We're going to build a below-elbow powered arm with a multi-grip hand for the left side, worked by the wearer's own forearm muscles. The customers are prosthetics clinics. They fit the arm, look after it and pay for repairs out of their own budget, so one broken finger mustn't mean a lost hand. Plan on 200 a year, each forearm made from a scan of one wearer. It's a premium product: function comes first, but expensive repairs will lose us clinics.

Each finger should move on its own, and the thumb must work both against the fingertips and against the side of the index finger. I want 34 N in a three-finger pinch, a 5 kg object held in the fist, 45 kg hanging from the hooked fingers and 25 kg in the crook of a single finger. A held load mustn't drain the battery. Open to shut in 1.5 s at most. People bang these hands on door frames, so assume knocks. The hand can be up to 210 mm long from the wrist face and 90 mm wide without the thumb, and the whole arm up to 1.2 kg. It should last a 16-hour day with about 1,000 grips, on the 7.4 V packs clinics already charge. Sweat mustn't reach the battery. Nobody will wash up or swim in it.

It has to take the standard 50 mm quick-disconnect wrist and the usual 27 x 18 x 9.5 mm skin electrodes. The first wearer's stump ends 118 mm short of the wrist face, and the opening at the elbow must be 82 x 67 mm. We have our own machining, sheet cutting, printing, painting and electronics assembly, plus suppliers for castings, forgings, mouldings, extrusions, stampings, springs, heat treatment and plating.

# The design

**What the fingers must hold**

The hanging loads set the structure and the pinch sets the motors. 45 kg is 440 N, or 110 N a finger if they share evenly. 25 kg in the crook of one finger is 245 N about 36 mm from its knuckle, a torque of 8.8 N m. No motor that fits a hand gives that, so the load has to be held by something that doesn't run backwards. That also answers the battery question.

One motor pulling all fingers through a balance would be lighter, but it can't move them singly. So each digit gets its own motor. A motor in the finger would keep the palm free, but the coreless motor I want is 15 mm across and the finger is 14 mm wide. The four finger drives therefore lie in the palm, side by side, closing up from the fingers' 20 mm pitch to about 16 mm at the wrist, and the fingers carry no wires.

**Pulling a finger shut from the palm**

A 3 mm screw of 0.5 mm lead has a lead angle of about 3.4 degrees. Greased friction of 0.11 is worth over 6 degrees, so it locks itself. A ball screw would waste less but would need a brake. A bronze nut travels 19.6 mm and pulls a pin in the first finger segment, on a lever of 10.6 to 13.8 mm over the 90 degree travel.

At the 1.5 A limit the motor gives 7.5 mN m. Through a 5.3:1 gearhead at 0.9 and the screw at 0.32, the nut pulls about 140 N, or roughly 1.7 N m at the knuckle. The middle joint follows through a crossed steel link, 1.13 to 1 over most of the travel, which makes the pad's effective lever in the pinch a little over 90 mm. That leaves some 18 N a finger.

Length is tight. From the knuckle to the back of the encoder is about 82 mm, and the little finger's knuckle stands 86 mm from the wrist face. That finger's encoder ends in a shallow recess of the wrist plate. A two-stage gearhead, 3 mm longer, would run into the plate, so the fingers get one stage.

Held load goes past the motor. At 90 degrees the lever is shortest and the single-finger load pulls 245 x 36 / 10.6 = 830 N. A thrust ball bearing rated 1,640 N static takes it into the drive housing, whose shoulder leans on the knuckle mount. The link from nut to finger is the fuse: half-hard brass with a waist of 1.2 x 2.5 mm, which yields at 340 x 3 = 1,020 N and breaks at 1,260 N. A clinic then replaces a laser-cut link, not a drive. For everyday knocks the pin runs in a slot, so a straight finger can fold by up to 44 degrees without moving its nut. A torsion spring straightens it again.

**A thumb that stands still**

The thumb carries the same kind of drive in its own body. A 6.8 mm stroke covers 60 degrees, so there is room for a 16:1 gearhead, giving 385 N on 6.5 mm, or 2.5 N m. Over about 90 mm to the pad that is only 28 N. So the thumb doesn't squeeze in the pinch: it goes to its place and stands on its locked screw, and two fingers close on it.

To reach the side of the index finger it swings 68 degrees about an axis parallel to the wrist. A sixth motor would have to fit in the heel of the hand, which the drives and the root of the thumb already fill. The wearer swings it with the other hand, and four ball plungers hold it in two places. A magnet and a Hall switch report which.

**Frame, skin and forearm**

The hook load hangs about 37 mm below the frame's middle: 440 N x 37 mm = 16 N m. The chassis is milled from 7075, with side rails 10.7 mm deep reaching down beside the motors. Stopping at the deck above the motors would leave 7.3 mm and make the rails three times as flexible. I estimate 100 to 130 MPa in them. The knuckle bar, mounts, wrist plate and thumb bracket are milled from the same alloy, since 200 to 800 a year doesn't pay for dies and their bores must line up.

Finger segments and thumb body are hollow with curved skins, so they are investment cast in A356 with reamed pivots. The finger castings go out for a T6 heat treatment before the reaming, which adds a little to the price of each. Pivot pins are hardened 420 steel. Pads and thumb cap are nitrile rubber, and a chloroprene bellows closes the thumb's opening.

Covers, shell and socket are sintered nylon. A hand-laid laminate would be stiffer for its weight, but it needs a plaster form for every wearer, while the printer works from the scan. The shell is 3 mm thick and the socket 4 mm. Four M4 screws in blind binding posts join them: shared evenly, 110 N on 5 x 2.3 mm of shell is about 10 MPa. The aluminium ring for the wrist is bonded into the shell, with grooves against pull and flats against twist. Electrodes sit in bonded EPDM holders that seal their windows, and a foam washer seals round the vent.

**Current and wires**

The pack is 7.4 V, 1,500 mAh, in a latched cradle between stump and wrist. Five motors at rated torque take 2.8 A. Because the screws lock, they can squeeze two at a time, for 3 A, so the main fuse is 4 A. A four-contact slip ring carries supply and both muscle signals through the wrist. Each motor plugs into the board under the back cover. The thumb's lead has a sleeved slack loop between a post on the thumb and a clip in the palm cover, to follow both its movements.

**Assembly and repair**

Each finger is built with its mount and drive as one unit, held to the knuckle bar by one M3 screw. Grooves in the chassis let a key reach the two middle ones. The bar goes on the chassis, then board, wrist plate, palm cover, thumb and gaiter, the hand's half of the wrist, and last the back cover with one screw and the programme key. The forearm's cradle, wiring and battery go in from the elbow end before the socket. Once the socket is screwed in, its seam with the shell is filled with silicone. The thumb comes out on one shaft, reached with the wrist half off.

**Verdicts**

- Hand size: met, about 187 mm long with the wrist flange, of 210, and 81 mm wide, of 90.
- Mass: 1,000 g estimated. A piece-by-piece sum comes nearer 1,070 g. Met on either against 1,200 g, to be weighed.
- Open to shut: met for the fingers, 90 degrees at 90 deg/s is 1.0 s of the 1.5 allowed. The thumb takes 1.1 s but must lie down over the fingers last. One after the other is 2.1 s, a miss, so the controller must lower it to 45 degrees as they close: 78/90 + 19/55 = 1.2 s. The full fist is to be tested.
- Pinch of 34 N: two fingers at 18 N make 36 N. The margin is small and hangs on screw friction, so to be tested.
- 5 kg in the fist: four fingers at about 18 N press with 72 N, and the palm presses back. Holding 49 N needs friction of 0.34 on both faces. To be tested.
- 45 kg hook: to be tested. The rails have ample strength, 130 MPa at most against some 500 at yield, but I expect the knuckle row to tip by about 1.2 degrees, and to bend for good near 900 N.
- 25 kg on one finger: the link holds, 830 N against 1,020 N. The cast lug round the slot needs its T6 heat treatment to bear that load, and is to be tested. The rating is for the crook; the same weight on the tip of a half-open finger would break the link.
- Holding without current: met at a friction of 0.11, whose 6 degrees exceed the lead's 3.4. PTFE-coated screws may run nearer 0.05, where they could slip back, so holding under vibration is to be tested.
- A day's charge: 1,000 grips take roughly 1 Ah, which leaves the electronics about 30 mA on average. Their 3.3 V supply is sized for 100 mA, and at that draw a pack wouldn't last the day. The five encoders alone take 5 x 10 = 50 mA, so a transistor on the control board feeds them only while a screw turns, and the controller remembers where each one stopped. At about 4 s for a grip and its release they are on for 1.1 h a day, which averages 3.5 mA. What stays on could still draw 100 - 50 = 50 mA, and only about 26 mA is left for it. So the controller must sleep between readings of the muscle signals, and its radio be on only while the clinic sets up the arm; neither is in the model yet. To be tested.
- Sweat: the paths through the socket's wall are closed by the holders, blind posts and foam washer, but the seam between socket and shell at the elbow would let sweat in to the battery. It is filled with soft, skin-safe silicone, which the clinic has to cut and renew whenever it opens the forearm. To be tested.
- Wrist, electrodes, stump and elbow opening: met as drawn, at 50 mm, 27 x 18 x 9.5 mm, 118 mm from the wrist face and 82 x 67 mm inside the lip.
- Clinics' own packs: the voltage fits, but their size, plug and charger aren't known and are to be asked of the clinics.
- Knocks: to be tested. The slot and the brass link give way only when a finger is pushed shut or forced open, not to a blow from the side. What the pivots and the mount's screw bear sideways has to be worked out.
- One broken finger: met. With the back cover off, it comes away with its drive by its plug and one screw; index and little finger also have a palm cover screw.
- Repair cost: not costed; a finger unit and a brass link must be priced before release.

Two more weak spots stay open. The drives have no seals, so rain and dust can get in: each needs a seal, still to be designed, that also closes the nut's keyway and open bore, which a plain wiper would miss. In an empty fist the fingertips press into the gaiter's folds over the last few degrees, which will wear it: the controller must stop them short.

design.py (build123d, millimetres) builds the pieces and their assembly, and ends with product, the parts list, where each made piece names the folder of its shop programs. Its other words: bodies: what moves as one, the first standing still; joins: how the copies of a body hold; joints: a tree, each at 0 in the pose drawn; stops: copies that meet at the end of a range; loops: pins that close a linkage; couples: gears, screws, belts and cables; followers: pushed along until they touch; springs: their two ends; order: each copy with the way it comes from, and how far; show: about six seconds of the product at work; stands: false if it is held, hung or bolted down; mounted: what a wall, door or bench holds; slings: cloth or cord fast to two bodies; yearly: how many are made in a year; spec: the ratings, loads, sizes and flows of such a product; drives: what moves each axis; tools: tool points with their payload; harnesses: wires and cables with their ends, holds and runs, cut to length. Part 1 of 3:

FILE: design.py
"""Left below-elbow myoelectric arm with a five-motor hand.

Hand coordinates: x runs from the wrist face toward the fingers, y toward the little finger, z out of the back.
Each digit has like axes at its first pivot and closes about +y. Turned pieces lie along their own z.
"""

import functools
import math
from bisect import bisect
from collections import namedtuple
from itertools import accumulate
from types import SimpleNamespace

from build123d import *


Finger = namedtuple("Finger", "name knuckle splay roll first last")
Clevis = namedtuple("Clevis", "length eye waist hollow")  # eye, hollow: radii of its front end and of the waist's flanks
Row = namedtuple("Row", "x y0 y1 z0 z1 mid top bottom cup", defaults=(0, 2, 2, 0))  # top, bottom: 2 is round, 5 nearly square

# ---------------------------------------------------------------- pose
WRIST_HEIGHT = 68.4
ARM_ROLL = 15
GRIP = 78  # knuckles, from straight
FINGER_TRAVEL = 90
THUMB_SHUT, THUMB_POSE, THUMB_OPEN = 16, 26, 76  # from the wrist axis
OPPOSED, SWING = 4, 68

# ---------------------------------------------------------------- screw holes: clearance, counterbore, countersink
M2_HOLE, M2_SINK = 2.2, 4.5
M2_5_HOLE, M2_5_SEAT, M2_5_SINK = 2.7, 5, 5.6
M3_HOLE, M3_SEAT, M3_SINK = 3.2, 6.2, 6.7
TAPPING_HOLE, TAPPING_SEAT, TAPPING_PILOT = 2.4, 4.5, 1.7
SUNK, CHIP_ROOM = 0.2, 0.3  # of a head that must not rub; under a broached socket

# ---------------------------------------------------------------- fingers
FINGERS = [
    Finger("index", (97, -30, 9), -1.3, 8, 39, 44),
    Finger("middle", (98, -10, 14), 1, 3, 44, 44),
    Finger("ring", (93, 10, 14), 3, -2, 39, 44),
    Finger("little", (86, 29, 10), 5, -7, 35, 35),
]
INDEX, MIDDLE, RING, LITTLE = FINGERS
FINGER_W = 14
TONGUE_W = 9  # knuckle post and root of the distal segment
FORK_W = 9.4
EAR_R = 4.3
ROOF, ROOF_R = 4.8, 3.8  # inside of the proximal segment's channel
ANCHOR_PIN = (5.7, 5.1)  # coupling link, from the knuckle
CRANK_PIN = (5.5, -5.6)  # coupling link, from the middle joint: 1.13 to 1 over the knuckle's first 60 deg, 89 deg at its 90
DRIVE_PIN, SLOT_END = (11, -8), (19, -5.5)  # a knock folds the straight finger by up to 44 deg along this slot
CONNECTING_D, SLOT_W, LUG_R = 2.5, 2.8, 4
SPACER = (2.6, 4.5, 3.2)  # either side of the clevis link: they centre it, and back it while its pin is pressed in
PIVOT_D, PIVOT_TAPPED, PIVOT_KEY, PIN_D = 3, 5.5, 1.5, 2
RUN, TIGHT = 0.05, 0.02  # a pin's hole is reamed so much over size to run, or under size to grip
JOURNAL_D, BUSH_D, BUSH_L = PIVOT_D - 0.01, 4.5, 3  # the pivot pins are ground to f7, pressed into the forks, and run in bushes
HEAD_SEAT, HEAD_SEAT_D, HEAD_D, HEAD_H = 6.7, 4.8, 4.4, 0.5  # floor of the pivots' counterbores, from the middle
LINK_T, LINK_SLOT = 2, 2.2
EYE_R = 2.3
CLEVIS, CLEVIS_T = Clevis(10, 2.6, 1.2, 2.5), 2.5
SPRING_GAP, ARBOR_D, ARBOR_BORE, ARBOR_L = 5.8, 6.1, BUSH_D + 0.1, 5.2  # between the distal segment's cheeks, which stand clear of the coil
WIRE, COIL_R, COIL_PITCH, COILS = 0.6, 3.5, 0.64, 7  # return spring, of music wire
LEG_BACK, LEG_FRONT, LEAN_FRONT, PRELOAD = 11, 8.5, -20, 125  # wound up so far in the straight finger
HOOD_X, HOOD_ROOF, HOOD_TOP = -1.5, 4.8, 6.1  # the ridge along the distal segment's back runs on over the spring
TIP_SLOPE = 17  # line from the middle joint to the fingertip
PAD_L, PAD_Z, PAD_WRAP = 18, -0.8, (-5, -1.5)  # the pad's bed rises between these, so that the rubber goes round the tip
TREAD_W, TREAD_DEPTH, PAD_TREADS = 0.8, 0.35, (-15, -12, -9)

# ---------------------------------------------------------------- linear drives, from the pin of the drawn-in nut
DRIVE_X, DRIVE_Z = -18, -11.5  # from the knuckle
FINGER_ROOM, THUMB_ROOM = 20, 7  # length that each drive gives to its stroke
FINGER_NOSE, THUMB_NOSE = 5.4, 2.5
NUT_D, NUT_END, NUT_THREAD, NUT_FORK = 7, -6.5, 6, CLEVIS_T + 0.2
LEAD_D, LEAD, LEAD_RELIEF = 3, 0.5, (2.3, 2)  # relief: diameter and width
SPIGOT_D, BARREL_D, SHOULDER = 9, 12, -7.5
RING_NUT_D, RING_NUT_H, RING_NUT_SEAT, NOSE_PITCH = 12, 2.5, -0.2, 0.75  # M9 x 0.75, on the nose of the thumb's housing
GUIDE, KEYWAY_W, KEYWAY_R = -4.6, 2.1, 2.2
GUIDE_THREAD, DOG_D = 3, 2
THRUST_BORE, THRUST_D, THRUST_H, THRUST_SEAT, RACE_T = 7, 13, 4.5, -3, 1.3  # thrust ball bearing F7-13M, round the nut's tail: 1640 N static
COLLAR_D, COLLAR_H, COLLAR_PILOT = 10, 1.5, 0.7
TANG_D, TANG_W, TANG_H, HUB_D, HUB_DEPTH = 4, 1.5, 1.8, 4.9, 2.5
SHIM_BORE, PLAIN_T, SHIM_T, END_PLAY = 5, 0.5, 0.2, 0.08  # the shim is chosen, in steps of 0.05, to leave 0.05 to 0.1 of play
MOTOR_D, MOTOR_PILOT, MOTOR_NOSE, MOTOR_SCREW, MOTOR_SINK, MOTOR_SUNK = 15, THRUST_D, 5, 3.2, 4.4, 0.1
GEARHEAD_L, THUMB_GEARHEAD_L = 8.5, 11.5  # one stage and two; their noses lie in the housings
MOTOR_L, BRUSH_CAP, ENCODER_L = 24, 3.5, 1.4
LEAD_TURN = 45  # the gearhead has three pairs of holes, so that the outer motors' leads leave clear of the rails
COLLAR_FRONT = THRUST_SEAT - THRUST_H
COLLAR_BACK = COLLAR_FRONT - COLLAR_H
MOTOR_SEAT = COLLAR_BACK - END_PLAY - PLAIN_T - SHIM_T - MOTOR_NOSE

# ---------------------------------------------------------------- knuckle row and chassis
SEAT_X, NECK_Z = -6.5, -2  # where a mount lies on the bar
POST_TOP, CHIN_Z, POST_R = 10, -6.5, 3
LOBE, LOBE_FRONT = 15, -12.5
MOUNT_SCREW_Z, MOUNT_GRIP, MOUNT_TAPPED = 4.5, 3.2, 6.5
COVER_SCREW_X = -17
BAR_X, BAR_SLANT, BAR_T = 79.5, 10, 13  # the knuckle bar, from its rear face
BAR_SCREWS, BAR_SCREW_SPLAY, BAR_GRIP = [(-20.6, 14.3), (-0.2, 15.7), (20.2, 14.3)], 2.5, 4
DECK, DECK_TOP, DECK_TAPPED, BAR_TAPPED = 11.2, 18.5, 10, 7.6
KEEL = 7.8  # rails and rear beam reach down beside the motors: 100 to 130 MPa under the hook load
DECK_SCREWS, DECK_SCREW_Z, DECK_SUNK = (-10, 0, 10), 14.8, 2
BAR_DOWELS, DECK_DOWELS, DOWEL_SEAT, DOWEL_OUT = [(-15, 13.6), (14, 13.6)], (-5, 5), 3.5, 2.5
HEEL_TOP, HEEL_L, KEY_WAY = 21, 4.5, 3
BACK_SCREW, BACK_POSTS = (BAR_SCREWS[1][0], 21.2), [(78, -25), (69.5, 22)]
BOARD_Z, BOARD_T = 14.8, 1.2
BOARD_X, BOARD_Y, BOARD_R = (29, 67), (-23.5, 19.5), 2
BOARD_EAR, EAR_END, AERIAL_BAY, TRAY_X = 2.3, 36, (72.5, -3), 14
FINGER_PLUGS = [sum(BOARD_Y) / 2 + 11.9 * (k - 1.5) for k in range(4)]  # along the board's rear edge
THUMB_PLUG, WRIST_PLUG, SENSOR_PLUG = 12.7, -2, -14.2  # in a second row on its top
VIBRATOR, VIBRATOR_AT = (8, 2.7), (71.9, 15.3)
BOARD_SCREWS = [(39.5, -20.5), (39.5, 16.5), (56, -20.5), (64, 16.5)]

# ---------------------------------------------------------------- covers
COVER_WALL, SEAM = 1.8, 0.3
SEAM_X, SEAM_Z = 13, 12
COVER_TONGUE, COVER_SWING = 2, 6  # the back cover is tucked under the wrist band and swung down
KEY_AT, KEY_SIZE, KEY_SEAT, KEY_FOOT = (55, -2), (25, 16), 24.4, 18.3
KEY_RIBS, KEY_RING, KEY_RIB = 8, 5.6, (0.6, 0.3)
PALM_RIBS, RIB_PITCH, RIB_CENTRE, RIB_R = 8, 4, (-55, -35), 127
CUFF_X, CUFF_SEAM = 2, (0.5, 0.4)  # a narrow band round the base of the hand
APRON_TOP, BLEND_L = -1.5, 16
CLIP_AT, CLIP_BORE, CLIP_WALL = (35, 285), 3, 1  # for the thumb's lead
PALM = [
    Row(0.2, -25, 25, -25, 25),
    Row(5, -30, 30.5, -27, 26, 0, 2.3, 2.4),
    Row(13, -35.6, 33, -28, 26.5, 0, 2.6, 2.8),
    Row(25, -38.4, 35, -27, 26.5, 0.5, 2.8, 3),
    Row(45, -39, 36.8, -17, 26, 1, 2.9, 2.9, 4.5),
    Row(65, -40, 38, -14.3, 25, 1, 2.9, 4.5, 7),
    Row(90, -40, 38.5, -14.3, 23.5, 1, 2.9, 5, 5),
]

# ---------------------------------------------------------------- thumb
SWING_AXIS = (-11, -17.5)
THUMB_PIVOT = (21, 5)  # along and out from the swing axis
THUMB_ANCHOR = (-4.7, 5.2)  # side links, from the pivot
THUMB_JOINT, THUMB_CRANK, TIP_SHUT = (68, 9.5), (5.5, -7), 42
THUMB_DRIVE_Z = 3
THUMB_CLEVIS = Clevis(7, 2.9, 1.4, 1.2)
THUMB_TONGUE, THUMB_FORK, THUMB_HEAD_SEAT, THUMB_EAR_D = 15.3, 19.2, 12, 7.6
THUMB_PANEL, THUMB_PANEL_AT = (16, 11, 2.5), (45, -6.6)  # a raised flat toward the fingers
TIE_POST, TIE_KNOB, TIE_Z, LEAD_NOTCH = 2.6, 3.8, -9, 8  # the motor's lead is tied to this post
SIDE_LINK_T, SIDE_LINK_Y, BIG_EYE_R = 1.5, 8.55, THUMB_CLEVIS.eye
WAY_W, WAY_H, WAY_Z = 3, 10, 3.9
SHAFT_D, SHAFT_SEAT, PAD_X = 6, 3, 11.5
SHAFT_THREAD, SHAFT_PILOT, SHAFT_END, SHAFT_KEY = 4, 5, 24, 3
DETENT_T, DETENT_SCREWS, DETENT_TAPPED, STOP_R = 2, [(-5.4, 3), (5.4, 3)], 4.4, 5.8
DETENTS = [(15.2, 106), (9.8, 95), (11.8, 58), (11.8, 58 + SWING)]  # radius and degrees from +y; together 0.8 to 1.2 N m
PLUNGER_D, PLUNGER_L, BALL_D, BALL_OUT, PLUNGER_GAP, NOTCH_D = 4, 9, 2.5, 0.8, 0.2, 2.25
SENSOR_AT, SENSOR_D, SENSOR_L, MAGNET = (15.2, 84), 3, 9, (3, 2)
TIP_L, TIP_DOME, CAP_X, CAP_WALL = 31, 12, 10.5, 2.4  # a rubber cap covers the whole tip
CAP_TREADS, CAP_TREAD_Z = (14, 17, 20, 23), -6.5
THUMB = [
    Row(-6, -11.5, 11.5, -7, 12.8, 2, 3.4, 3.4),
    Row(14, -11.5, 11.5, -6.5, 13, 3, 3.6, 2.8),
    Row(33, -11.8, 11.8, -6.5, 14, 4, 3, 2.6),
    Row(58, -11.5, 11.5, -6.2, 14.8, 4.5, 3.2, 2.9),
    Row(74, -11.3, 11.3, -5.5, 15, 7, 3.4, 3.4),
]
THUMB_TIP = [
    Row(3, -9, 9, -9, 4.8, -2, 2.8, 2.6),
    Row(11, -10.5, 10.5, -11.5, 4.4, -3, 2.5, 2.3),
    Row(TIP_L, -10.4, 10.4, -11.8, 3.6, -3.8, 2.3, 2.1),
]
GAITER_WALL, GAITER_FOLDS, GAITER_BELLY, FOLD_R = 0.9, 5, 7.5, 0.7
FOLD_DEPTH = (4.8, 2)  # on web and flanks, which lengthen as the thumb opens and swings; at the rear
GAITER_X, GAITER_ROUND, GAITER_FOOT = (7, 59.5), (201, 285), 4  # its root: along the palm, and in degrees round it
BEAD_R, BEAD_GRIP, RIDGE = 1.3, 0.6, (1.4, 0.7)  # the collar is stretched by 5% into a groove between two ridges of the thumb

# ---------------------------------------------------------------- wrist, along the hand's x
WRIST_D = 50
PLATE_D, PLATE_T, PILOT_H, WIRE_HOLE = 45, 5.5, 1.5, 11
FLANGE_T, STUB_BORE, STUB_END = 2.5, 16, -14.8
STUB_SCREW_R, STUB_SCREWS = 18.5, (35, 145, 275)  # unevenly, so that the stub fits one way only
RIM, FLANGE_NOTCH = (-2.8, -5.8), (4.5, 2.5, 95)  # notch: width, depth and degrees from +y
LOCK_D, INSERT_D, INSERT_END = 31, 40, -17.5  # the standard quick-disconnect wrist's ball cage and coupling insert
INSERT_SCREW_R, INSERT_SCREWS = 11.5, (45, 135, 225, 315)
RING_D, RING_END, RING_FLATS, RING_FLAT_L = 45, -22, 43, 4.5
PLUG_THREAD, PLUG_PILOT, PLUG_FLATS, PLUG_NUT_H = 12, 10, 14, 2

# ---------------------------------------------------------------- forearm
SHELL_WALL, SOCKET_WALL, SOCKET_PLAY = 3, 4, 0.3
FOREARM = [
    Row(-240, -43, 42, -42, 49.5, 0, 2.4),
    Row(-215, -43, 42, -42, 47.5, 0, 2.3),
    Row(-190, -42.5, 41.5, -41, 44.5, 0, 2.1),
    Row(-140, -40.5, 39, -38, 40.5),
    Row(-75, -32.5, 32.5, -32.5, 32.5),
    Row(-30, -27, 27, -27, 27),
    Row(RIM[1] - 0.2, -25, 25, -25, 25),
]
LIMB_END, CUP_DOME = [Row(-150, -29, 28, -29, 30), Row(-114, -25, 25, -25, 26)], 22
SHELL_END, CROOK, ELBOW_ROLL = -236, 58, 14  # the shell's edge runs forward to the crook of the elbow, which lies toward the thumb
MOUTH, MOUTH_AT, MOUTH_TILT = (82, 67), (-225, 22), 29  # length and width inside the lip, (x, z), degrees from the arm
LIP_R, WING, FLARE = 2.8, 13, (-15, 6)  # rolled brim; its wings hold above the epicondyles; lean at its ends and sides
SHELL_SCREWS = [(-226, -17), (-194, 165), (-226, 255), (-167, 92)]  # x, and degrees from +y toward +z
BARRELS, BARREL, BARREL_HEAD = (5, 5, 5, 8), 5, (10, 1.5)  # their binding posts pass both walls: 10 MPa on the nylon under the hook load
SCREW_PAD_D, SCREW_PAD = 12, -2.3  # the shell lies on a pad of the socket round each post
ELECTRODES = [(-150, 10), (-150, 190)]  # over extensors and flexors
ELECTRODE, ELECTRODE_R = (27, 18, 9.5), 3
HOLDER_W, HOLDER_WALL, HOLDER_SEAT, HOLDER_FLANGE = 3.6, 0.9, 0.8, 1.5
SOCKET_BOSS = 8  # greatest depth of the socket's pads and of its collars round the electrodes
VENT, VENT_D, VENT_BORE = (-205, 22), 9.5, 8
VENT_SEAL, VENT_SEAT = (14, 3), -5
SWITCH, SLIDER, SWITCH_BODY, SWITCH_TRAVEL, LEVER = (-80, 88), (34, 9), (12.7, 6.9, 8), 4, (4, 3)
BOND_GAP = 0.4  # round what is bonded into sintered nylon
JACK, JACK_D = (-112, 88), 8
JACK_BOSS, JACK_L, LEAD_TAPE_X = 6, 10, -156
SPOT = 0.6  # depth of the flats under the shell's fittings
PACK, PACK_X, PACK_LEAD = (52, 35, 17), -48, (-11, 0)
CRADLE_WALL, CRADLE_FLANGE, CRADLE_SCREW, CRADLE_GRIP = 1.6, 4, 15.5, 2.4
FOAM, FOAM_ROOM, PULL_TAB = (12, 12, 1), 0.8, (14, 12, 0.2)
LATCH_L, LATCH_W, LATCH_H = 34, 10, 4.2
FUSE_X, FUSE_Y, FUSE_Z, FUSE_R = (-90, -56), (-16, 16), 13.5, 1
FUSE_SCREWS = [(-59.5, -12.5), (-59.5, 12.5)]

LOW = (Align.CENTER, Align.CENTER, Align.MIN)
HIGH = (Align.CENTER, Align.CENTER, Align.MAX)


# ================================================================ outlines and lofts
def polar(radius, angle, centre=(0, 0)):
    return (centre[0] + radius * math.cos(math.radians(angle)), centre[1] + radius * math.sin(math.radians(angle)))


def bearing(start, end):
    return math.degrees(math.atan2(end[1] - start[1], end[0] - start[0]))


def flexed(point, angle, centre=(0, 0)):
    """A point (x, z) of a segment that is closed by angle about centre."""
    return polar(math.hypot(*point), bearing((0, 0), point) - angle, centre)


def chain(turns):
    """A face whose straight edges run from arc to arc; an arc is (start, heading, end)."""
    edges = []
    for (start, heading, end), following in zip(turns, turns[1:] + turns[:1]):
        if math.dist(start, end) > 1e-6:
            edges.append(Edge.make_tangent_arc(start, polar(1, heading), end))
        edges.append(Edge.make_line(end, following[0]))
    face = Face(Wire(edges))
    return face if face.normal_at().Z > 0 else -face


def belt(*wheels):
    """The face inside a belt laid anticlockwise round circles (x, y, radius); a negative radius is a hollow, 0 a corner."""
    spans = [bearing(a, b) - math.degrees(math.asin((b[2] - a[2]) / math.dist(a[:2], b[:2]))) for a, b in zip(wheels, wheels[1:] + wheels[:1])]
    return chain([(polar(w[2], spans[k - 1] - 90, w), spans[k - 1], polar(w[2], spans[k] - 90, w)) for k, w in enumerate(wheels)])


def rounded(*corners):
    """The face inside corners (x, y) or (x, y, fillet radius)."""
    turns = []
    for before, corner, after in zip(corners[-1:] + corners[:-1], corners, corners[1:] + corners[:1]):
        come, go = bearing(before, corner), bearing(corner, after)
        back = corner[2] * abs(math.tan(math.radians(go - come) / 2)) if len(corner) > 2 else 0
        turns.append((polar(-back, come, corner), come, polar(back, go, corner)))
    return chain(turns)


def rim_point(row, angle):
    across, up = polar(1, angle)
    power, high = (row.top, row.z1 - row.mid) if up >= 0 else (row.bottom, row.z0 - row.mid)
    across, rise = math.copysign(abs(across) ** (2 / power), across), round(abs(up), 9) ** (2 / power)
    hollow = row.cup * (1 - across**2) ** 2 * (up < 0)
    return Vector(row.x, (row.y0 + row.y1 + (row.y1 - row.y0) * across) / 2, row.mid + high * rise + hollow)


def evened(row, angle):
    """The angle at which rim_point lies in that direction from the row's middle, so that points don't crowd at its corners."""
    power = row.top if angle % 360 < 180 else row.bottom
    return bearing((0, 0), [math.copysign(abs(v) ** (power / 2), v) for v in polar(1, angle)])


def rim(row):
    """The outline of a row, as an upper and a lower spline."""
    edges = []
    for start, way in ((0, 1), (180, -1)):
        fine = [rim_point(row, start + k) for k in range(181)]
        run = [0, *accumulate((b - a).length for a, b in zip(fine, fine[1:]))]
        spots = [(bisect(run, s := run[-1] * k / 12) - 1, s) for k in range(1, 12)]
        points = [fine[0], *(fine[i] + (fine[i + 1] - fine[i]) * ((s - run[i]) / (run[i + 1] - run[i])) for i, s in spots), fine[-1]]
        ends = [Vector(0, 0, sign * run[-1] / 12) for sign in (way, -way)]
        edges.append(Edge.make_spline(points, ends, parameters=list(range(13)), scale=False))
    return Wire(edges)


def smooth(table, steps, count):
    """Lines at even steps on curves that pass through the table's lines and never overshoot them."""
    rates = [[(v - u) / h for u, v in zip(a, b)] for a, b, h in zip(table, table[1:], steps)]
    slopes = [rates[0], *([2 * p * q / (p + q) if p * q > 0 else 0 for p, q in zip(a, b)] for a, b in zip(rates, rates[1:])), rates[-1]]
    lines = []
    for i in range(count):
        s, k = i * sum(steps) / (count - 1), 0
        while k < len(steps) - 1 and s > steps[k]:
            s, k = s - steps[k], k + 1
        t, h = s / steps[k], steps[k]
        weights = ((1 + 2 * t) * (1 - t) ** 2, t * t * (3 - 2 * t), t * (1 - t) ** 2 * h, t * t * (t - 1) * h)
        lines.append([sum(w * v for w, v in zip(weights, column)) for column in zip(table[k], table[k + 1], slopes[k], slopes[k + 1])])
    return lines


def inset(rows, wall):
    """The rows of the room inside a wall."""
    out = []
    for k, row in enumerate(rows):
        a, b = rows[max(k - 1, 0)], rows[min(k + 1, len(rows) - 1)]
        sides = [row[i] + wall * math.hypot(1, (b[i] - a[i]) / (b.x - a.x)) * (1 if i % 2 else -1) for i in range(1, 5)]
        out.append(Row(row.x, *sides, *row[5:]))
    return out


def dome(row, tip, depth):
    """Rows that grow from the tip of a dome to the given one."""
    y, out = (row.y0 + row.y1) / 2, []
    for f in (0.12, 0.2, 0.3, 0.4, 0.5, 0.6, 0.7, 0.8, 0.87, 0.93, 0.97, 0.99, 1):
        sides = [centre + (side - centre) * f for side, centre in zip(row[1:5], (y, y, row.mid, row.mid))]
        out.append(Row(tip + depth * (1 - math.sqrt(1 - f * f)), *sides, *row[5:]))
    return out


def laid(rows, wall=0, start=0, end=0, count=22):
    """Even rows of a body, or with wall of the room in it; start and end are the depths of domes that close it."""
    first, *rest, last = inset(rows, wall)
    rows = dome(first, first.x + wall, start - wall) if start else [first._replace(x=first.x - 0.1 * bool(wall))]
    rows += rest + (dome(last, last.x - wall, wall - end)[::-1] if end else [last._replace(x=last.x + 0.1 * bool(wall))])
    steps = [math.hypot(b.x - a.x, max(abs(v - u) for u, v in zip(a[1:5], b[1:5]))) for a, b in zip(rows, rows[1:])]
    return [Row(*line) for line in smooth(rows, steps, count)]


def skin(rows, wall=0, start=0, end=0, count=22):
    return Solid.make_loft([rim(row) for row in laid(rows, wall, start, end, count)])


def on_skin(rows, x, angle):
    """A place on a body of close rows: z out of the surface, x along it toward the hand."""
    k = bisect([row.x for row in rows], x)
    a, b = rim_point(rows[k - 1], angle), rim_point(rows[k], angle)
    round_it = rim_point(rows[k], angle + 1) - rim_point(rows[k], angle - 1)
    return Plane(a + (b - a) * ((x - a.X) / (b.X - a.X)), x_dir=b - a, z_dir=round_it.cross(b - a)).location


def hoop(points):
    return Wire([Edge.make_spline(list(points), periodic=True, parameters=list(range(len(points) + 1)))])


def banded(section, step=12):
    """The solid that a section sweeps in a turn. section(angle) gives bands of points, end to end; where they don't close, flat faces do."""
    bands = [[hoop(points) for points in zip(*band)] for band in zip(*[section(angle) for angle in range(0, 360, step)])]
    ends = [bands[0][0], bands[-1][-1]]
    caps = [Face(end) for end in ends] if (ends[0] @ 0 - ends[1] @ 0).length > 0.01 else []
    faces = [Shell.make_loft(band).face() if len(band) > 2 else Face.make_surface_from_curves(*[wire.edge() for wire in band]) for band in bands]
    return Solid(Shell([*caps, *faces]))


def spaced(edge, count):
    return [edge @ (k / count) for k in range(count + 1)]


def turned(profile):
    """A half section (radius, z), revolved about z."""
    with BuildPart() as piece:
        with BuildSketch(Plane.XZ):
            add(rounded(*profile))
        revolve(axis=Axis.Z)
    return piece.part


def key_socket(flats):
    """Room for a hexagon key, as deep as it is wide, and the end of the hole drilled for the broach."""
    r = flats / 2 - 0.01
    with BuildPart() as room:
        with BuildSketch():
            RegularPolygon(flats / 2, 6, major_radius=False)
        extrude(amount=-flats)
        add(turned([(0, 0), (r, 0), (r, -flats - CHIP_ROOM), (0, -flats - CHIP_ROOM - 0.36 * r)]))
    return room.part


def side(point, y=0):
    """A place (x, z) of a digit, with its z along the pivots."""
    return Location((point[0], y, point[1]), (-90, 0, 0))


def both_sides(point, y):
    """Two such places, y from the middle, that look outward."""
    return [side(point, y), side(point, -y) * Rot(180, 0, 0)]


def endwise(x, point=(0, 0), way=1):
    """A place (y, z) with its z along the hand's x, or against it."""
    return Plane((x, *point), x_dir=(0, 1, 0), z_dir=(way, 0, 0)).location


# ================================================================ linkages and frames
def crank_angle(anchor, joint, crank, length):
    """How far a segment is closed whose crank pin hangs on a link from anchor."""
    span, radius = math.dist(anchor, joint), math.hypot(*crank)
    opening = math.degrees(math.acos((span**2 + radius**2 - length**2) / (2 * span * radius)))
    return bearing((0, 0), crank) - (bearing(anchor, joint) - 180 + opening)


def link_length(finger):
    return round(math.dist(ANCHOR_PIN, flexed(CRANK_PIN, 0, (finger.first, 0))), 1)


def middle_angle(finger, knuckle):
    return crank_angle(flexed(ANCHOR_PIN, -knuckle), (finger.first, 0), CRANK_PIN, link_length(finger))


def nut_pin(pin, height, link):
    """Where the nut's pin stands on its axis when the clevis link's other eye is at pin."""
    return (pin[0] - math.sqrt(link.length**2 - (pin[1] - height) ** 2), height)


def finger_nut(knuckle):
    return nut_pin(flexed(DRIVE_PIN, knuckle), DRIVE_Z, CLEVIS)


SIDE_LINK_L = round(math.dist(flexed(THUMB_ANCHOR, THUMB_SHUT), flexed(THUMB_CRANK, TIP_SHUT, THUMB_JOINT)), 1)


def tip_angle(lift):
    return crank_angle(flexed(THUMB_ANCHOR, lift), THUMB_JOINT, THUMB_CRANK, SIDE_LINK_L)


def tip_pin(lift):
    return flexed(THUMB_CRANK, tip_angle(lift), THUMB_JOINT)


def thumb_nut(lift):
    return nut_pin(tip_pin(lift), THUMB_DRIVE_Z, THUMB_CLEVIS)


def lead_out(gearhead):
    """Where the leads leave the brush cap, from the motor's shoulder."""
    return MOTOR_NOSE - gearhead - MOTOR_L + BRUSH_CAP - 0.8


FINGER_STROKE = finger_nut(0)[0] - DRIVE_X
THUMB_DRIVE_X = thumb_nut(THUMB_SHUT)[0]
THUMB_STROKE = thumb_nut(THUMB_OPEN)[0] - THUMB_DRIVE_X
THUMB_LEAD_X = THUMB_DRIVE_X + MOTOR_SEAT - THUMB_ROOM + lead_out(THUMB_GEARHEAD_L)
BAR = Pos(BAR_X, 0, 0) * Rot(0, 0, BAR_SLANT)
SWUNG = Pos(0, *SWING_AXIS) * Rot(180 - OPPOSED, 0, 0)
DETENT_X = PAD_X + 0.1
BRACKET_X = DETENT_X + DETENT_T
CUP = inset(FOREARM, SHELL_WALL + SOCKET_PLAY)[:3] + LIMB_END
SHELL_ROWS, PALM_ROWS = laid(FOREARM, count=150), laid(PALM, count=150)
CUP_ROWS, LIMB_ROWS = (laid(CUP, wall, 0, CUP_DOME, 80) for wall in (0, SOCKET_WALL))


def knuckle(finger):
    return Pos(finger.knuckle) * Rot(0, 0, BAR_SLANT) * Rot(finger.roll, 0, 0) * Rot(0, 0, finger.splay - BAR_SLANT)


def on_bar(finger):
    return BAR.inverse() * knuckle(finger)


def bar_screw(point):
    """On the bar's rear face, looking forward between two fingers."""
    return Pos(0, *point) * Rot(0, 0, BAR_SCREW_SPLAY - BAR_SLANT) * endwise(0)


def mount_screw():
    return endwise(SEAT_X - MOUNT_GRIP, (0, MOUNT_SCREW_Z), -1)


def from_below(x, z):
    return Location((x, 0, z), (180, 0, 0))


def guide_screw(origin):
    return from_below(origin[0] + GUIDE, origin[1] - LOBE / 2)


def motor_screws():
    """Across the motor's nose: they hold the motor, and fix the side on which its leads leave."""
    return [endwise(way * (MOTOR_D / 2 - MOTOR_SUNK), (0, MOTOR_SCREW), way) for way in (1, -1)]


def motor_holes():
    return [Rot(0, 0, way * LEAD_TURN) * place for way in (-1, 0, 1) for place in motor_screws()]


def cover_screw():
    return from_below(COVER_SCREW_X, DRIVE_Z - LOBE / 2 - 2.3)


def on_shell(spot):
    return on_skin(SHELL_ROWS, *spot) * Pos(0, 0, -SPOT)


# ================================================================ fingers
def post_outline():
    with BuildSketch() as post:
        add(belt((SEAT_X, POST_TOP, 0), (SEAT_X, NECK_Z, 0), (-13, NECK_Z, 0), (-17, CHIN_Z, 0), (3, CHIN_Z, 0), (3, 0, 5.8), (*ANCHOR_PIN, 3.8)))
        with Locations((SEAT_X - 1.2, NECK_Z + 1.2)):  # relief for the bar's edge
            Circle(1.8, mode=Mode.SUBTRACT)
    return post.sketch


def lobe_outline():
    rear, top = DRIVE_X + SHOULDER, DRIVE_Z + LOBE / 2
    return rounded((rear, top), (rear, top - LOBE), (LOBE_FRONT, top - LOBE), (LOBE_FRONT, top))


LINK_SLOT_FLOOR = [(3.4, 12), (2.8, -0.4), (-0.9, -8)]


def make_knuckle_mount():
    with BuildPart() as mount:
        with BuildSketch(Plane.XZ):
            add(post_outline())
        extrude(amount=TONGUE_W / 2, both=True)
        cheeks = mount.faces().filter_by(Axis.Y).edges()
        fillet([edge for edge in cheeks if edge.center().X > SEAT_X + 1 and edge.center().Z > CHIN_Z + 0.1], POST_R)
        with BuildSketch(Plane.XZ):
            add(lobe_outline())
        extrude(amount=LOBE / 2, both=True)
        fillet(mount.edges().filter_by(Axis.X).group_by(Axis.Z)[0], POST_R)
        with BuildSketch(Plane.XZ):  # slot for the coupling link
            add(rounded(*LINK_SLOT_FLOOR, (12, -8), (12, 12)))
        extrude(amount=LINK_SLOT / 2, both=True, mode=Mode.SUBTRACT)
        with Locations(side((0, 0))):
            Hole(BUSH_D / 2)
        with Locations(side(ANCHOR_PIN)):
            Hole((PIN_D - TIGHT) / 2)
        with Locations(endwise(0, (0, DRIVE_Z))):
            Hole(SPIGOT_D / 2)
        with Locations(endwise(SEAT_X, (0, MOUNT_SCREW_Z), -1)):  # M3
            Hole(1.5, MOUNT_TAPPED)
        with Locations(from_below(COVER_SCREW_X, DRIVE_Z - LOBE / 2)):  # M2
            Hole(1, LOBE / 2)
        with Locations(guide_screw((DRIVE_X, DRIVE_Z))):  # M3
            Hole(GUIDE_THREAD / 2, LOBE / 2)
    return mount.part


def proximal_body(length):
    """The outside of a proximal segment, with its counterbores and its slot."""
    stations = [(-5, FINGER_W, 5.7), (5, FINGER_W, 6.4), (0.55 * length, 12.8, 6.6), (length - 8, 13.8, 6.6), (length + 5, FINGER_W, 5.8)]
    with BuildPart() as body:
        add(skin([Row(x, -width / 2, width / 2, -20, back, 0.6, 2.5, 5) for x, width, back in stations], count=7))
        with BuildSketch(Plane.XZ.offset(-FINGER_W)):
            add(belt((0, 0, EAR_R), (2.6, -8.4, -4), (*DRIVE_PIN, LUG_R), (*SLOT_END, 4.2), (length - 6, -10.1, -6), (length, 0, EAR_R), (length - 9, 5, 3), (9, 5, 3)))
        extrude(amount=2 * FINGER_W, mode=Mode.INTERSECT)
        with BuildSketch(Plane.XZ.offset(-FINGER_W)):
            add(belt((*DRIVE_PIN, SLOT_W / 2), (*SLOT_END, SLOT_W / 2)))
        extrude(amount=2 * FINGER_W, mode=Mode.SUBTRACT)
        with Locations(*both_sides((0, 0), HEAD_SEAT), *both_sides((length, 0), HEAD_SEAT)):
            Cylinder(HEAD_SEAT_D / 2, 2, align=LOW, mode=Mode.SUBTRACT)
    return body.part


def proximal_channel(length):
    """The room in a proximal segment: open to the palm, and through its back at both forks."""
    with BuildPart() as channel:
        with BuildSketch(Plane.YZ.offset(-8)):
            with Locations((0, ROOF - 20)):
                RectangleRounded(FORK_W, 40, ROOF_R)
        extrude(amount=length + 16)
        with BuildSketch(Plane.XY.offset(-1)):
            half, notch = FORK_W / 2, 0.41 * length
            add(rounded((-8, -half), (notch, -half, 3.5), (notch, half, 3.5), (-8, half)))
            add(rounded((length + 8, half), (length - 7, half, 1), (length - 7, -half, 1), (length + 8, -half)))
        extrude(amount=10)
    return channel.part


def proximal_segment(length):
    with BuildPart() as segment:
        add(proximal_body(length))
        add(proximal_channel(length), mode=Mode.SUBTRACT)
        with Locations(side((0, 0)), side((length, 0))):
            Hole((JOURNAL_D - TIGHT) / 2)
    return segment.part


def make_proximal_segment():
    return proximal_segment(INDEX.first)


def make_long_proximal_segment():
    return proximal_segment(MIDDLE.first)


def make_short_proximal_segment():
    return proximal_segment(LITTLE.first)


def fingertip(length):
    """At the very tip, along the line from the middle joint."""
    return Rot(0, TIP_SLOPE, 0) * Pos(length, 0, 0)


def distal_skin(length, wall=0):
    """Middle and end phalanx with their fixed bend, measured back from the tip."""
    rows = [
        Row(1.5 - length, -6, 6, -4, 5.6, 1, 2.6, 2.6),
        Row(9 - length, -6.6, 6.6, -4.6, 7.2, 1.5, 2.5, 2.5),
        Row(-20, -6.3, 6.3, -3.6, 8.1, 2.4, 2.4, 2.4),
        Row(-15, -6.5, 6.5, -4.3, 8.5, 2.2, 2.4, 2.4),
        Row(-12.5, -6.1, 6.1, -4.7, 6.7, 1.4, 2.4, 2.4),  # crease of the end joint
        Row(0, -5.9, 5.9, -5, 5, 0, 2.3, 2.3),
    ]
    return skin(rows, wall, end=6, count=34)


def pad_room(play=0):
    with BuildPart() as room:
        with BuildSketch(Plane.XZ):
            add(rounded((play - PAD_L, PAD_Z), (play - PAD_L, -8), (1, -8), (1, 6), (PAD_WRAP[1], 6), (PAD_WRAP[0], PAD_Z, 4)))
        extrude(amount=8, both=True)
    return room.part


def treads(places, below, core):
    """Grooves across a pad, down to its core."""
    with BuildPart() as grooves:
        with Locations(*[(x, 0, below) for x in places]):
            Box(TREAD_W, 30, 12, align=HIGH)
        add(core, mode=Mode.SUBTRACT)
    return grooves.part


def distal_ridge(length):
    rows = [
        Row(HOOD_X - length, -4.3, 4.3, 0, HOOD_TOP, 2, 4.5),
        Row(9 - length, -3.8, 3.8, 1, 7.7, 3.5, 4),
        Row(-21, -3.2, 3.2, 2, 8.7, 4.5, 4),
        Row(-16, -3, 3, 2, 8.7, 5, 4),
    ]
    return skin(rows, count=16)


def distal_body(length):
    """The outside of a distal segment, with the bed of its pad."""
    with BuildPart() as body:
        with Locations(fingertip(length)):
            add(distal_skin(length))
            add(distal_ridge(length))
            add(pad_room(), mode=Mode.SUBTRACT)
        with BuildSketch(Plane.XZ):
            add(belt((0, 0, 4.6), (*CRANK_PIN, 3), (10, -1.5, 4)))
        extrude(amount=TONGUE_W / 2, both=True)
        with BuildSketch(Plane.XZ.offset(TONGUE_W / 2), Plane.XZ.offset(-TONGUE_W / 2 - 4)):  # room for the fork
            add(rounded((-5, 9), (-5, -10), (8.5, -10), (5, 2, 6), (3.5, 9)))
        extrude(amount=4, mode=Mode.SUBTRACT)
    return body.part


def distal_room():
    """For the spring, whose leg bears under its roof; it narrows below, and keeps the coupling link in the middle."""
    leg, crank = flexed((LEG_FRONT, COIL_R + WIRE / 2), -LEAN_FRONT - TIP_SLOPE), flexed(CRANK_PIN, -TIP_SLOPE)
    end, ledge, wall = crank[0] + 3.5, crank[1] + 2.6, crank[0] - 2.2
    along_tip = Plane(fingertip(0) * Plane.XZ.location)
    with BuildPart() as room:
        with BuildSketch(along_tip):
            add(rounded((-12, HOOD_ROOF), (-12, -9), (wall, -9), (wall, ledge, 2.2), (end, ledge), (end, leg[1]), leg, (2, HOOD_ROOF)))
        extrude(amount=SPRING_GAP / 2, both=True)
        fillet(room.faces().filter_by(Axis.Y).edges(), 0.5)
        with BuildSketch(along_tip):
            add(rounded((0, ledge), (0, -9), (end, -9), (end, ledge)))
        extrude(amount=LINK_T / 2 + 0.3, both=True)
    return room.part


def pad_key(play=0):
    with BuildPart() as key:
        with Locations((PAD_TREADS[1] - 1, 0, PAD_Z)):
            Box(6 + 2 * play, 4 + 2 * play, 1.5 + play, align=LOW)
    return key.part


def distal_segment(length):
    """When the clevis link breaks, the crank pin presses its holes with 160 MPa, and the eyes round the bush see 80 MPa."""
    with BuildPart() as segment:
        add(distal_body(length))
        add(distal_room(), mode=Mode.SUBTRACT)
        with Locations(fingertip(length)):
            add(pad_key(0.1), mode=Mode.SUBTRACT)
        with Locations(side((0, 0))):
            Hole(BUSH_D / 2)
        with Locations(side(CRANK_PIN)):
            Hole((PIN_D - TIGHT) / 2)
    return segment.part


def make_distal_segment():
    return distal_segment(INDEX.last)


def make_short_distal_segment():
    return distal_segment(LITTLE.last)


def make_finger_pad():
    with BuildPart() as pad:
        add(distal_skin(INDEX.last))
        add(pad_room(0.1), mode=Mode.INTERSECT)
        add(treads(PAD_TREADS, PAD_Z - 1.5, distal_skin(INDEX.last, TREAD_DEPTH)), mode=Mode.SUBTRACT)
        add(pad_key())
    return pad.part


def coupling_outline(length):
    """Bowed over the knuckle pin and under the return spring; 620 MPa in the hard-rolled strip when the clevis link breaks."""
    return belt((0, 0, EYE_R), (6, -4.7, -4), (length - 7.5, 0.5, 5), (length, 0, EYE_R), (length - 6.8, 4, -4.5), (6, -2.6, 5))


def clevis_outline(link):
    """The overload link, of half-hard brass. A finger's waist yields at 1020 N, over the 830 N of its rated load, and breaks at 1260 N;
    the thumb's breaks at 1470 N. Both lie under the thrust bearing's static rating."""
    x, y = (link.length + EYE_R - link.eye) / 2, link.hollow + link.waist / 2
    return belt((0, 0, EYE_R), (x, -y, -link.hollow), (link.length, 0, link.eye), (x, y, -link.hollow))


def side_link_outline():
    ends = (5, SIDE_LINK_L - 5)
    return belt((0, 0, BIG_EYE_R), *[(x, -6, -4) for x in ends], (SIDE_LINK_L, 0, BIG_EYE_R), *[(x, 6, -4) for x in ends[::-1]])


def flat_link(outline, thickness, holes):
    with BuildPart() as link:
        with BuildSketch():
            add(outline)
        extrude(amount=thickness)
        for x, diameter in holes:
            with Locations((x, 0)):
                Hole(diameter / 2)
    return link.part


def coupling_link(finger):
    length = link_length(finger)
    return flat_link(coupling_outline(length), LINK_T, [(0, PIN_D + RUN), (length, PIN_D + RUN)])


def make_coupling_link():
    return coupling_link(INDEX)


def make_long_coupling_link():
    return coupling_link(MIDDLE)


def make_short_coupling_link():
    return coupling_link(LITTLE)


def make_clevis_link():
    return flat_link(clevis_outline(CLEVIS), CLEVIS_T, [(0, PIN_D + RUN), (CLEVIS.length, CONNECTING_D - TIGHT)])


def spring_lean(leg, height):
    """The rise of a spring leg whose tip bears under a roof at that height."""
    return math.degrees(math.asin((height - WIRE / 2) / math.hypot(leg, COIL_R)) - math.atan2(COIL_R, leg))


LEAN_BACK = spring_lean(LEG_BACK, ROOF - 0.25)
SPRING_WRAP = round(360 * COILS + middle_angle(INDEX, GRIP) - LEAN_BACK - LEAN_FRONT)
SPRING_W = COIL_PITCH * SPRING_WRAP / 360
SPRING_TIPS = [(COIL_R, -LEG_BACK, 0), (*polar(LEG_FRONT, SPRING_WRAP + 90, polar(COIL_R, SPRING_WRAP)), SPRING_W)]


def make_return_spring():
    with BuildPart() as spring:
        with BuildLine() as path:
            coil = Helix(COIL_PITCH, SPRING_W, COIL_R)
            Line(SPRING_TIPS[0], coil @ 0)
            Line(coil @ 1, SPRING_TIPS[1])
        with BuildSketch(Plane(SPRING_TIPS[0], z_dir=(0, 1, 0))):
            Circle(WIRE / 2)
        sweep(path=path.wire(), is_frenet=True)
    return spring.part


def make_spring_arbor():
    return groove(ARBOR_BORE, ARBOR_D, 0, ARBOR_L)


def joint_bush_profile():
    r = (BUSH_D + TIGHT) / 2
    return [(r - 0.15, TONGUE_W), (r, TONGUE_W - 0.3), (r, 0)]


def make_joint_bush():  # pressed through both cheeks of the distal segment
    bore = (PIVOT_D + RUN) / 2
    return turned([(bore, TONGUE_W), *joint_bush_profile(), (bore, 0)])


def make_pivot_bush():
    r, bore = BUSH_D / 2, PIVOT_D / 2
    return turned([(bore, 0), (r - 0.2, 0), (r, 0.5), (r, BUSH_L - 0.5), (r - 0.2, BUSH_L), (bore, BUSH_L)])


def pivot_profile(seat):
    """A headed pin from its tapped end; the screw seats on the pin and doesn't draw the fork shut."""
    r, length, head = JOURNAL_D / 2, 2 * seat + 0.1, HEAD_D / 2
    return [(r - 0.1, 0), (r, -0.3), (r, -length), (head, -length), (head, 0.15 - length - HEAD_H), (head - 0.15, -length - HEAD_H)]


def pivot_pin(seat):
    profile = pivot_profile(seat)
    with BuildPart() as pin:
        add(turned([(0, 0), *profile, (0, profile[-1][1])]))
        Hole(1, PIVOT_TAPPED)  # M2; the wall round it is sheared with 270 MPa when the clevis link breaks
        with Locations(from_below(0, profile[-1][1])):
            add(key_socket(PIVOT_KEY), mode=Mode.SUBTRACT)
    return pin.part


def make_pivot_pin():
    return pivot_pin(HEAD_SEAT)


# ================================================================ linear drives
def housing_outside(room, nose):
    spigot, seat = (SPIGOT_D - 0.04) / 2, THRUST_SEAT - room
    barrel = [(BARREL_D / 2, z) for z in sorted({SHOULDER, seat + 2.5}, reverse=True)]
    return [(spigot - 0.3, nose), (spigot, nose - 0.5), (spigot, SHOULDER), *barrel, (MOTOR_D / 2, seat + 1), (MOTOR_D / 2, MOTOR_SEAT - room)]


def housing_inside(room):
    """One bore takes the thrust bearing and the gearhead's nose."""
    seat, end, r = THRUST_SEAT - room, MOTOR_SEAT - room, MOTOR_PILOT / 2
    return [(r + 0.3, end), (r, end + 0.3), (r, seat), (NUT_D / 2, seat)]


def drive_housing(room, nose):
    with BuildPart() as housing:
        add(turned([(NUT_D / 2, nose), *housing_outside(room, nose), *housing_inside(room)]))
        with Locations(Location((SPIGOT_D / 2, 0, GUIDE), (0, 90, 0))):  # the guide screw's cone clocks and locks the housing
            CounterSinkHole(KEYWAY_W / 2, GUIDE_THREAD / 2, 3, 90)
        with Locations(*[Pos(0, 0, MOTOR_SEAT - room) * place * Pos(0, 0, MOTOR_SUNK) for place in motor_screws()]):
            CounterSinkHole(M2_HOLE / 2, MOTOR_SINK / 2 + MOTOR_SUNK, 3, 90)
    return housing.part


def make_drive_housing():
    return drive_housing(FINGER_ROOM, FINGER_NOSE)


def make_thumb_drive_housing():
    return drive_housing(THUMB_ROOM, THUMB_NOSE)


FORK_FLOOR = -EYE_R - 0.4
GUIDE_SHANK, GUIDE_L = (LOBE - SPIGOT_D) / 2, LOBE / 2 - KEYWAY_R - 0.2


def guide_profile():
    """Seated with its cone in the housing, at 0.1 N m, it leaves the plain dog 0.2 clear of the keyway's floor."""
    dog, r = DOG_D / 2, GUIDE_THREAD / 2
    return [(dog - 0.15, -GUIDE_L), (dog, 0.15 - GUIDE_L), (dog, dog - r - GUIDE_SHANK), (r, -GUIDE_SHANK), (r, 0)]


def make_guide_screw():
    with BuildPart() as guide:
        add(turned([(0, -GUIDE_L), *guide_profile(), (0, 0)]))
        add(key_socket(PIVOT_KEY), mode=Mode.SUBTRACT)
    return guide.part


def nut_profile(room):
    r, end = (NUT_D - RUN) / 2, NUT_END - room
    return [(r - 0.6, EYE_R), (r, EYE_R - 0.6), (r, end + 0.3), (r - 0.3, end)]


def drive_nut(room, stroke):
    profile = nut_profile(room)
    end, thread = profile[-1][1], LEAD_D / 2
    with BuildPart() as nut:
        add(turned([*profile, (thread, end), (thread, end + NUT_THREAD), (thread + 0.05, end + NUT_THREAD), (thread + 0.05, EYE_R)]))
        with Locations((0, 0, FORK_FLOOR)):
            Box(NUT_D, NUT_FORK, 6, align=LOW, mode=Mode.SUBTRACT)
        with Locations(side((0, 0))):
            Hole((PIN_D - TIGHT) / 2)
        with BuildSketch(Plane.YZ.offset(KEYWAY_R)):  # the keyway's ends stop the stroke
            with Locations((0, GUIDE - stroke / 2)):
                SlotCenterToCenter(stroke, KEYWAY_W, rotation=90)
        extrude(amount=2, mode=Mode.SUBTRACT)
    return nut.part


def make_drive_nut():
    return drive_nut(FINGER_ROOM, FINGER_STROKE)


def make_thumb_drive_nut():
    return drive_nut(THUMB_ROOM, THUMB_STROKE)

def lead_screw_profile(room):
    """The collar takes the grip's pull to the ball bearing, and the slight push of opening to a bronze washer on the gearhead's case."""
    front, back, r, pilot, tang = COLLAR_FRONT - room, COLLAR_BACK - room, LEAD_D / 2, (THRUST_BORE - 0.03) / 2, TANG_D / 2
    return [
        (r - 0.35, FORK_FLOOR), (r, FORK_FLOOR - 0.35), (r, front + COLLAR_PILOT), (pilot - 0.15, front + COLLAR_PILOT), (pilot, front + COLLAR_PILOT - 0.15),
        (pilot, front), (COLLAR_D / 2, front), (COLLAR_D / 2, back), (tang, back), (tang, back - TANG_H + 0.3), (tang - 0.3, back - TANG_H),
    ]


def lead_relief(room):
    """Diameter, from, width."""
    return (LEAD_RELIEF[0], COLLAR_FRONT + COLLAR_PILOT - room, LEAD_RELIEF[1])


def lead_screw(room):
    profile, (root, start, width) = lead_screw_profile(room), lead_relief(room)
    with BuildPart() as screw:
        add(turned([(0, FORK_FLOOR), *profile, (0, profile[-1][1])]))
        add(groove(root, THRUST_BORE, start, start + width), mode=Mode.SUBTRACT)
        with Locations(*[(0, way * (TANG_W / 2 + 1), COLLAR_BACK - room - 0.1) for way in (1, -1)]):  # tang for the gearhead's hub
            Box(TANG_D, 2, 3, align=HIGH, mode=Mode.SUBTRACT)
    return screw.part


def make_lead_screw():
    return lead_screw(FINGER_ROOM)


def make_thumb_lead_screw():
    return lead_screw(THUMB_ROOM)


def motor_case(gearhead):
    r, nose, joint = MOTOR_D / 2, MOTOR_PILOT / 2 - 0.015, MOTOR_NOSE - gearhead
    floor, end = MOTOR_NOSE - HUB_DEPTH, joint - MOTOR_L + BRUSH_CAP
    with BuildPart() as case:
        add(turned([
            (0, floor), (HUB_D / 2 + 0.03, floor), (HUB_D / 2 + 0.03, MOTOR_NOSE), (nose - 0.3, MOTOR_NOSE), (nose, MOTOR_NOSE - 0.3), (nose, 0),
            (r, 0), (r, joint + 0.3), (r - 0.3, joint), (r, joint - 0.3), (r, end), (0, end),
        ]))
        with Locations(*[place * Pos(0, 0, -0.1) for place in motor_holes()]):  # M2
            CounterSinkHole(1, MOTOR_SINK / 2, 4, 90)
    return case.part


def make_gear_motor():
    return motor_case(GEARHEAD_L)


def make_thumb_gear_motor():
    return motor_case(THUMB_GEARHEAD_L)


def make_motor_encoder():
    """With the motor's brush cap, from the motor's rear face."""
    r = MOTOR_D / 2
    return turned([(0, BRUSH_CAP), (r, BRUSH_CAP), (r, 1), (r - 1, 0), (r - 1, -ENCODER_L, 0.5), (0, -ENCODER_L)])


def make_motor_shaft():
    """Its hub centres the shim and the bronze washer."""
    top = MOTOR_NOSE + SHIM_T + PLAIN_T / 2
    with BuildPart() as shaft:
        with Locations((0, 0, top)):
            Cylinder(HUB_D / 2, top - MOTOR_NOSE + HUB_DEPTH - 0.05, align=HIGH)
            Box(HUB_D, TANG_W + 0.1, TANG_H, align=HIGH, mode=Mode.SUBTRACT)
    return shaft.part


def make_thrust_race():
    """With the cage of balls."""
    bore, r = THRUST_BORE / 2 + 0.1, THRUST_D / 2
    return turned([(bore, 0), (r, 0), (r, -RACE_T), (r - 0.2, -RACE_T), (r - 0.2, RACE_T - THRUST_H), (bore + 0.1, RACE_T - THRUST_H), (bore + 0.1, -RACE_T), (bore, -RACE_T)])


def make_thrust_washer():
    return groove(THRUST_BORE, THRUST_D - 0.2, -THRUST_H, RACE_T - THRUST_H)


def make_housing_nut():
    with BuildPart() as nut:
        add(groove(SPIGOT_D, RING_NUT_D, 0, RING_NUT_H))
        with Locations((0, 0, RING_NUT_H)):  # slots for the peg spanner
            Box(1.5, RING_NUT_D, 1, align=HIGH, mode=Mode.SUBTRACT)
    return nut.part


# ================================================================ knuckle row, chassis and board
def bar_spot(finger, y, z):
    """A point of a finger's seat, as (y, z) on the bar."""
    point = (on_bar(finger) * Pos(SEAT_X - 1, y, z)).position
    return (point.Y, point.Z)


def knuckle_ridge(finger):
    with BuildSketch() as ridge:
        with Locations(bar_spot(finger, 0, POST_TOP - 3)):
            RectangleRounded(TONGUE_W + 0.4, 8, POST_R + 0.4, rotation=finger.roll)
    return ridge.sketch


def bar_outline():
    """The arch of the knuckles, with a ridge behind each post and a flat on each mount's neck."""
    flats = [bar_spot(finger, y, NECK_Z) for finger in FINGERS for y in (-7.5, 8.1)]
    first, last = flats[0], flats[-1]
    with BuildSketch() as outline:
        add(rounded(
            (39.4, -1, 1), (39, 18, 14), (18, 24.2, 45), (-18, 24.2, 45), (-40.6, 18, 14), (-41, -1, 1),
            (first[0] + 0.4, -1, 1), (*first, 1.6), *flats[1:-1], (*last, 1.6), (last[0] - 0.4, -1, 1),
        ))
        add([knuckle_ridge(finger) for finger in FINGERS])
    return outline.sketch


def seat_outline(finger):
    """What is cut from the bar for a seat square to the finger; it ramps up toward the middle finger."""
    outward = -1 if finger is INDEX else 1
    ramp = [(SEAT_X, -60), (20, -60)] if finger is MIDDLE else [(SEAT_X, -7.8 * outward, 3), (SEAT_X + 16, -18 * outward)]
    return rounded(*ramp, (20, 60 * outward), (SEAT_X, 60 * outward))


def make_knuckle_bar():
    with BuildPart() as bar:
        with BuildSketch(Plane.YZ):
            add(bar_outline())
        extrude(amount=BAR_T)
        for finger in FINGERS:
            with BuildSketch(Plane(on_bar(finger))):
                add(seat_outline(finger))
            extrude(amount=40, both=True, mode=Mode.SUBTRACT)
        with Locations(*[on_bar(finger) * mount_screw() for finger in FINGERS]):
            Hole(M3_HOLE / 2, 6)
            Cylinder(M3_SEAT / 2, 12, align=LOW, mode=Mode.SUBTRACT)
        with Locations(*[bar_screw(point) * Pos(0, 0, BAR_GRIP) for point in BAR_SCREWS]):
            Hole(M2_5_HOLE / 2, 6)
            Cylinder(M2_5_SEAT / 2, 12, align=LOW, mode=Mode.SUBTRACT)
        with Locations(*[bar_screw(point) for point in BAR_DOWELS]):
            Hole((PIN_D + RUN) / 2, DOWEL_OUT + 0.5)
        with Locations(bar_screw(BACK_SCREW) * Pos(0, 0, BAR_GRIP)):
            Hole(TAPPING_HOLE / 2, 6)
            Cylinder(TAPPING_SEAT / 2, 12, align=LOW, mode=Mode.SUBTRACT)
    return bar.part


def bar_face(y):
    return (BAR_X - y * math.tan(math.radians(BAR_SLANT)), y)


def chassis_outline():
    """Its rear corners fall away from the tips of the stub's screws."""
    return rounded(
        (PLATE_T, -12.5), (PLATE_T + 2, -18.4, 5), (13, -25, 8), (25, -30.2, 10), (60, -30.2, 10), (69, -28.5, 10), bar_face(-28.5),
        bar_face(24.5), (54, 26.8, 10), (24, 26.8, 10), (12, 22.8, 8), (PLATE_T + 2, 18.1, 5), (PLATE_T, 12.5),
    )


def vault_outline():
    """The room inside the keel, for the two middle drives and the leads, and a corner for the neck of the little finger's mount."""
    return rounded(
        (10.3, 11.5, 2.5), (10.3, -1, 2.5), (TRAY_X + 1, -6, 3), (TRAY_X + 1, -19, 3), (19, -24.5, 5), (60, -25, 20), (90, -22.5),
        (90, 32), (71.5, 32), (71.5, 22.4, 2.2), (80, 22.4), (80, 17.5), (62, 17.5, 20), (50, 21.5, 20), (36, 21.5, 20), (14, 14.5, 3),
    )


def tray_outline():
    """The room of the board and its plugs; a bay keeps the metal away from the radio's aerial."""
    y0, y1, front, (bay, edge) = BOARD_Y[0] - 0.5, BOARD_Y[1] + 0.5, BOARD_X[1] + 0.5, AERIAL_BAY
    start, end, neck, ear0, ear1 = BOARD_X[0] - 2, EAR_END + 1, EAR_END + BOARD_EAR + 1, y0 - BOARD_EAR, y1 + BOARD_EAR
    return rounded(
        (TRAY_X, -17, 3), (start, ear0, 3), (end, ear0, 2.5), (neck, y0, 2), (bay, y0, 2.5), (bay, edge, 2.5), (front, edge, 1),
        (front, y1, 2.5), (neck, y1, 2), (end, ear1, 2.5), (start - 1, ear1, 3), (TRAY_X, 13.5, 3),
    )


def window_outline():
    """The tray is open below, but for a ledge under each side edge of the board."""
    y0, y1, front, (bay, edge) = BOARD_Y[0] - 0.5, BOARD_Y[1] + 0.5, BOARD_X[1] + 0.5, AERIAL_BAY
    start, end = BOARD_X[0], BOARD_SCREWS[2][0] + 3
    return rounded(
        (TRAY_X, y0 + 4, 5), (start, y0 + 4, 5), (EAR_END, y0 + 6, 5), (end, y0 + 6, 2), (end, y0, 2.5), (bay, y0, 2.5), (bay, edge, 2.5), (front, edge, 1),
        (front, y1 - 6, 2.5), (EAR_END, y1 - 6, 5), (start, y1 - 4, 5), (TRAY_X, y1 - 4, 5),
    )


def heel_outlines():
    """Heels that the hook load prises the joints about, 6.5 above their screws."""
    front = [[(x - back, y, *radius) for (x, y), back, *radius in ((bar_face(a), HEEL_L, 1), (bar_face(a), 0), (bar_face(b), 0), (bar_face(b), HEEL_L, 1))] for a, b in ((-8.4, -4), (3.2, 7.4))]
    rear = [(PLATE_T, -7.5), (PLATE_T + HEEL_L, -7.5, 1), (PLATE_T + HEEL_L, 7.5, 1), (PLATE_T, 7.5)]
    return [rounded(*corners) for corners in (*front, rear)]


def key_ways():
    """A hexagon key reaches the two middle fingers' screws along these, so that a finger comes off alone."""
    return [belt(*[(*tuple((knuckle(finger) * mount_screw() * Pos(0, 0, back)).position)[:2], KEY_WAY / 2) for back in (4, 18)]) for finger in (MIDDLE, RING)]


FRAME_DOWELS = [*[BAR * bar_screw(point) for point in BAR_DOWELS], *[endwise(PLATE_T, (y, DECK_SCREW_Z), -1) for y in DECK_DOWELS]]


def make_chassis():
    with BuildPart() as chassis:
        with BuildSketch(Plane.XY.offset(KEEL)):
            add(chassis_outline())
            add(window_outline(), mode=Mode.SUBTRACT)
        extrude(amount=DECK_TOP - KEEL)
        with BuildSketch(Plane.XY.offset(KEEL)):
            add(vault_outline())
        extrude(amount=DECK - KEEL, mode=Mode.SUBTRACT)
        with BuildSketch(Plane.XY.offset(BOARD_Z)):
            add(tray_outline())
        extrude(amount=5, mode=Mode.SUBTRACT)
        with BuildSketch(Plane.XY.offset(DECK_TOP)):
            add(heel_outlines())
        extrude(amount=HEEL_TOP - DECK_TOP)
        with BuildSketch(Plane.XY.offset(DECK_TOP)):
            add(key_ways())
        extrude(amount=-KEY_WAY / 2, mode=Mode.SUBTRACT)
        with Locations(*FRAME_DOWELS):
            Hole((PIN_D - TIGHT) / 2, DOWEL_SEAT)
        with Locations(*BOARD_SCREWS):  # M2
            Hole(1)
        with Locations(*[endwise(PLATE_T, (y, DECK_SCREW_Z), -1) for y in DECK_SCREWS]):  # M3
            Hole(1.5, DECK_TAPPED)
        with Locations(*[BAR * bar_screw(point) for point in BAR_SCREWS]):  # M2.5
            Hole(1.25, BAR_TAPPED)
    return chassis.part
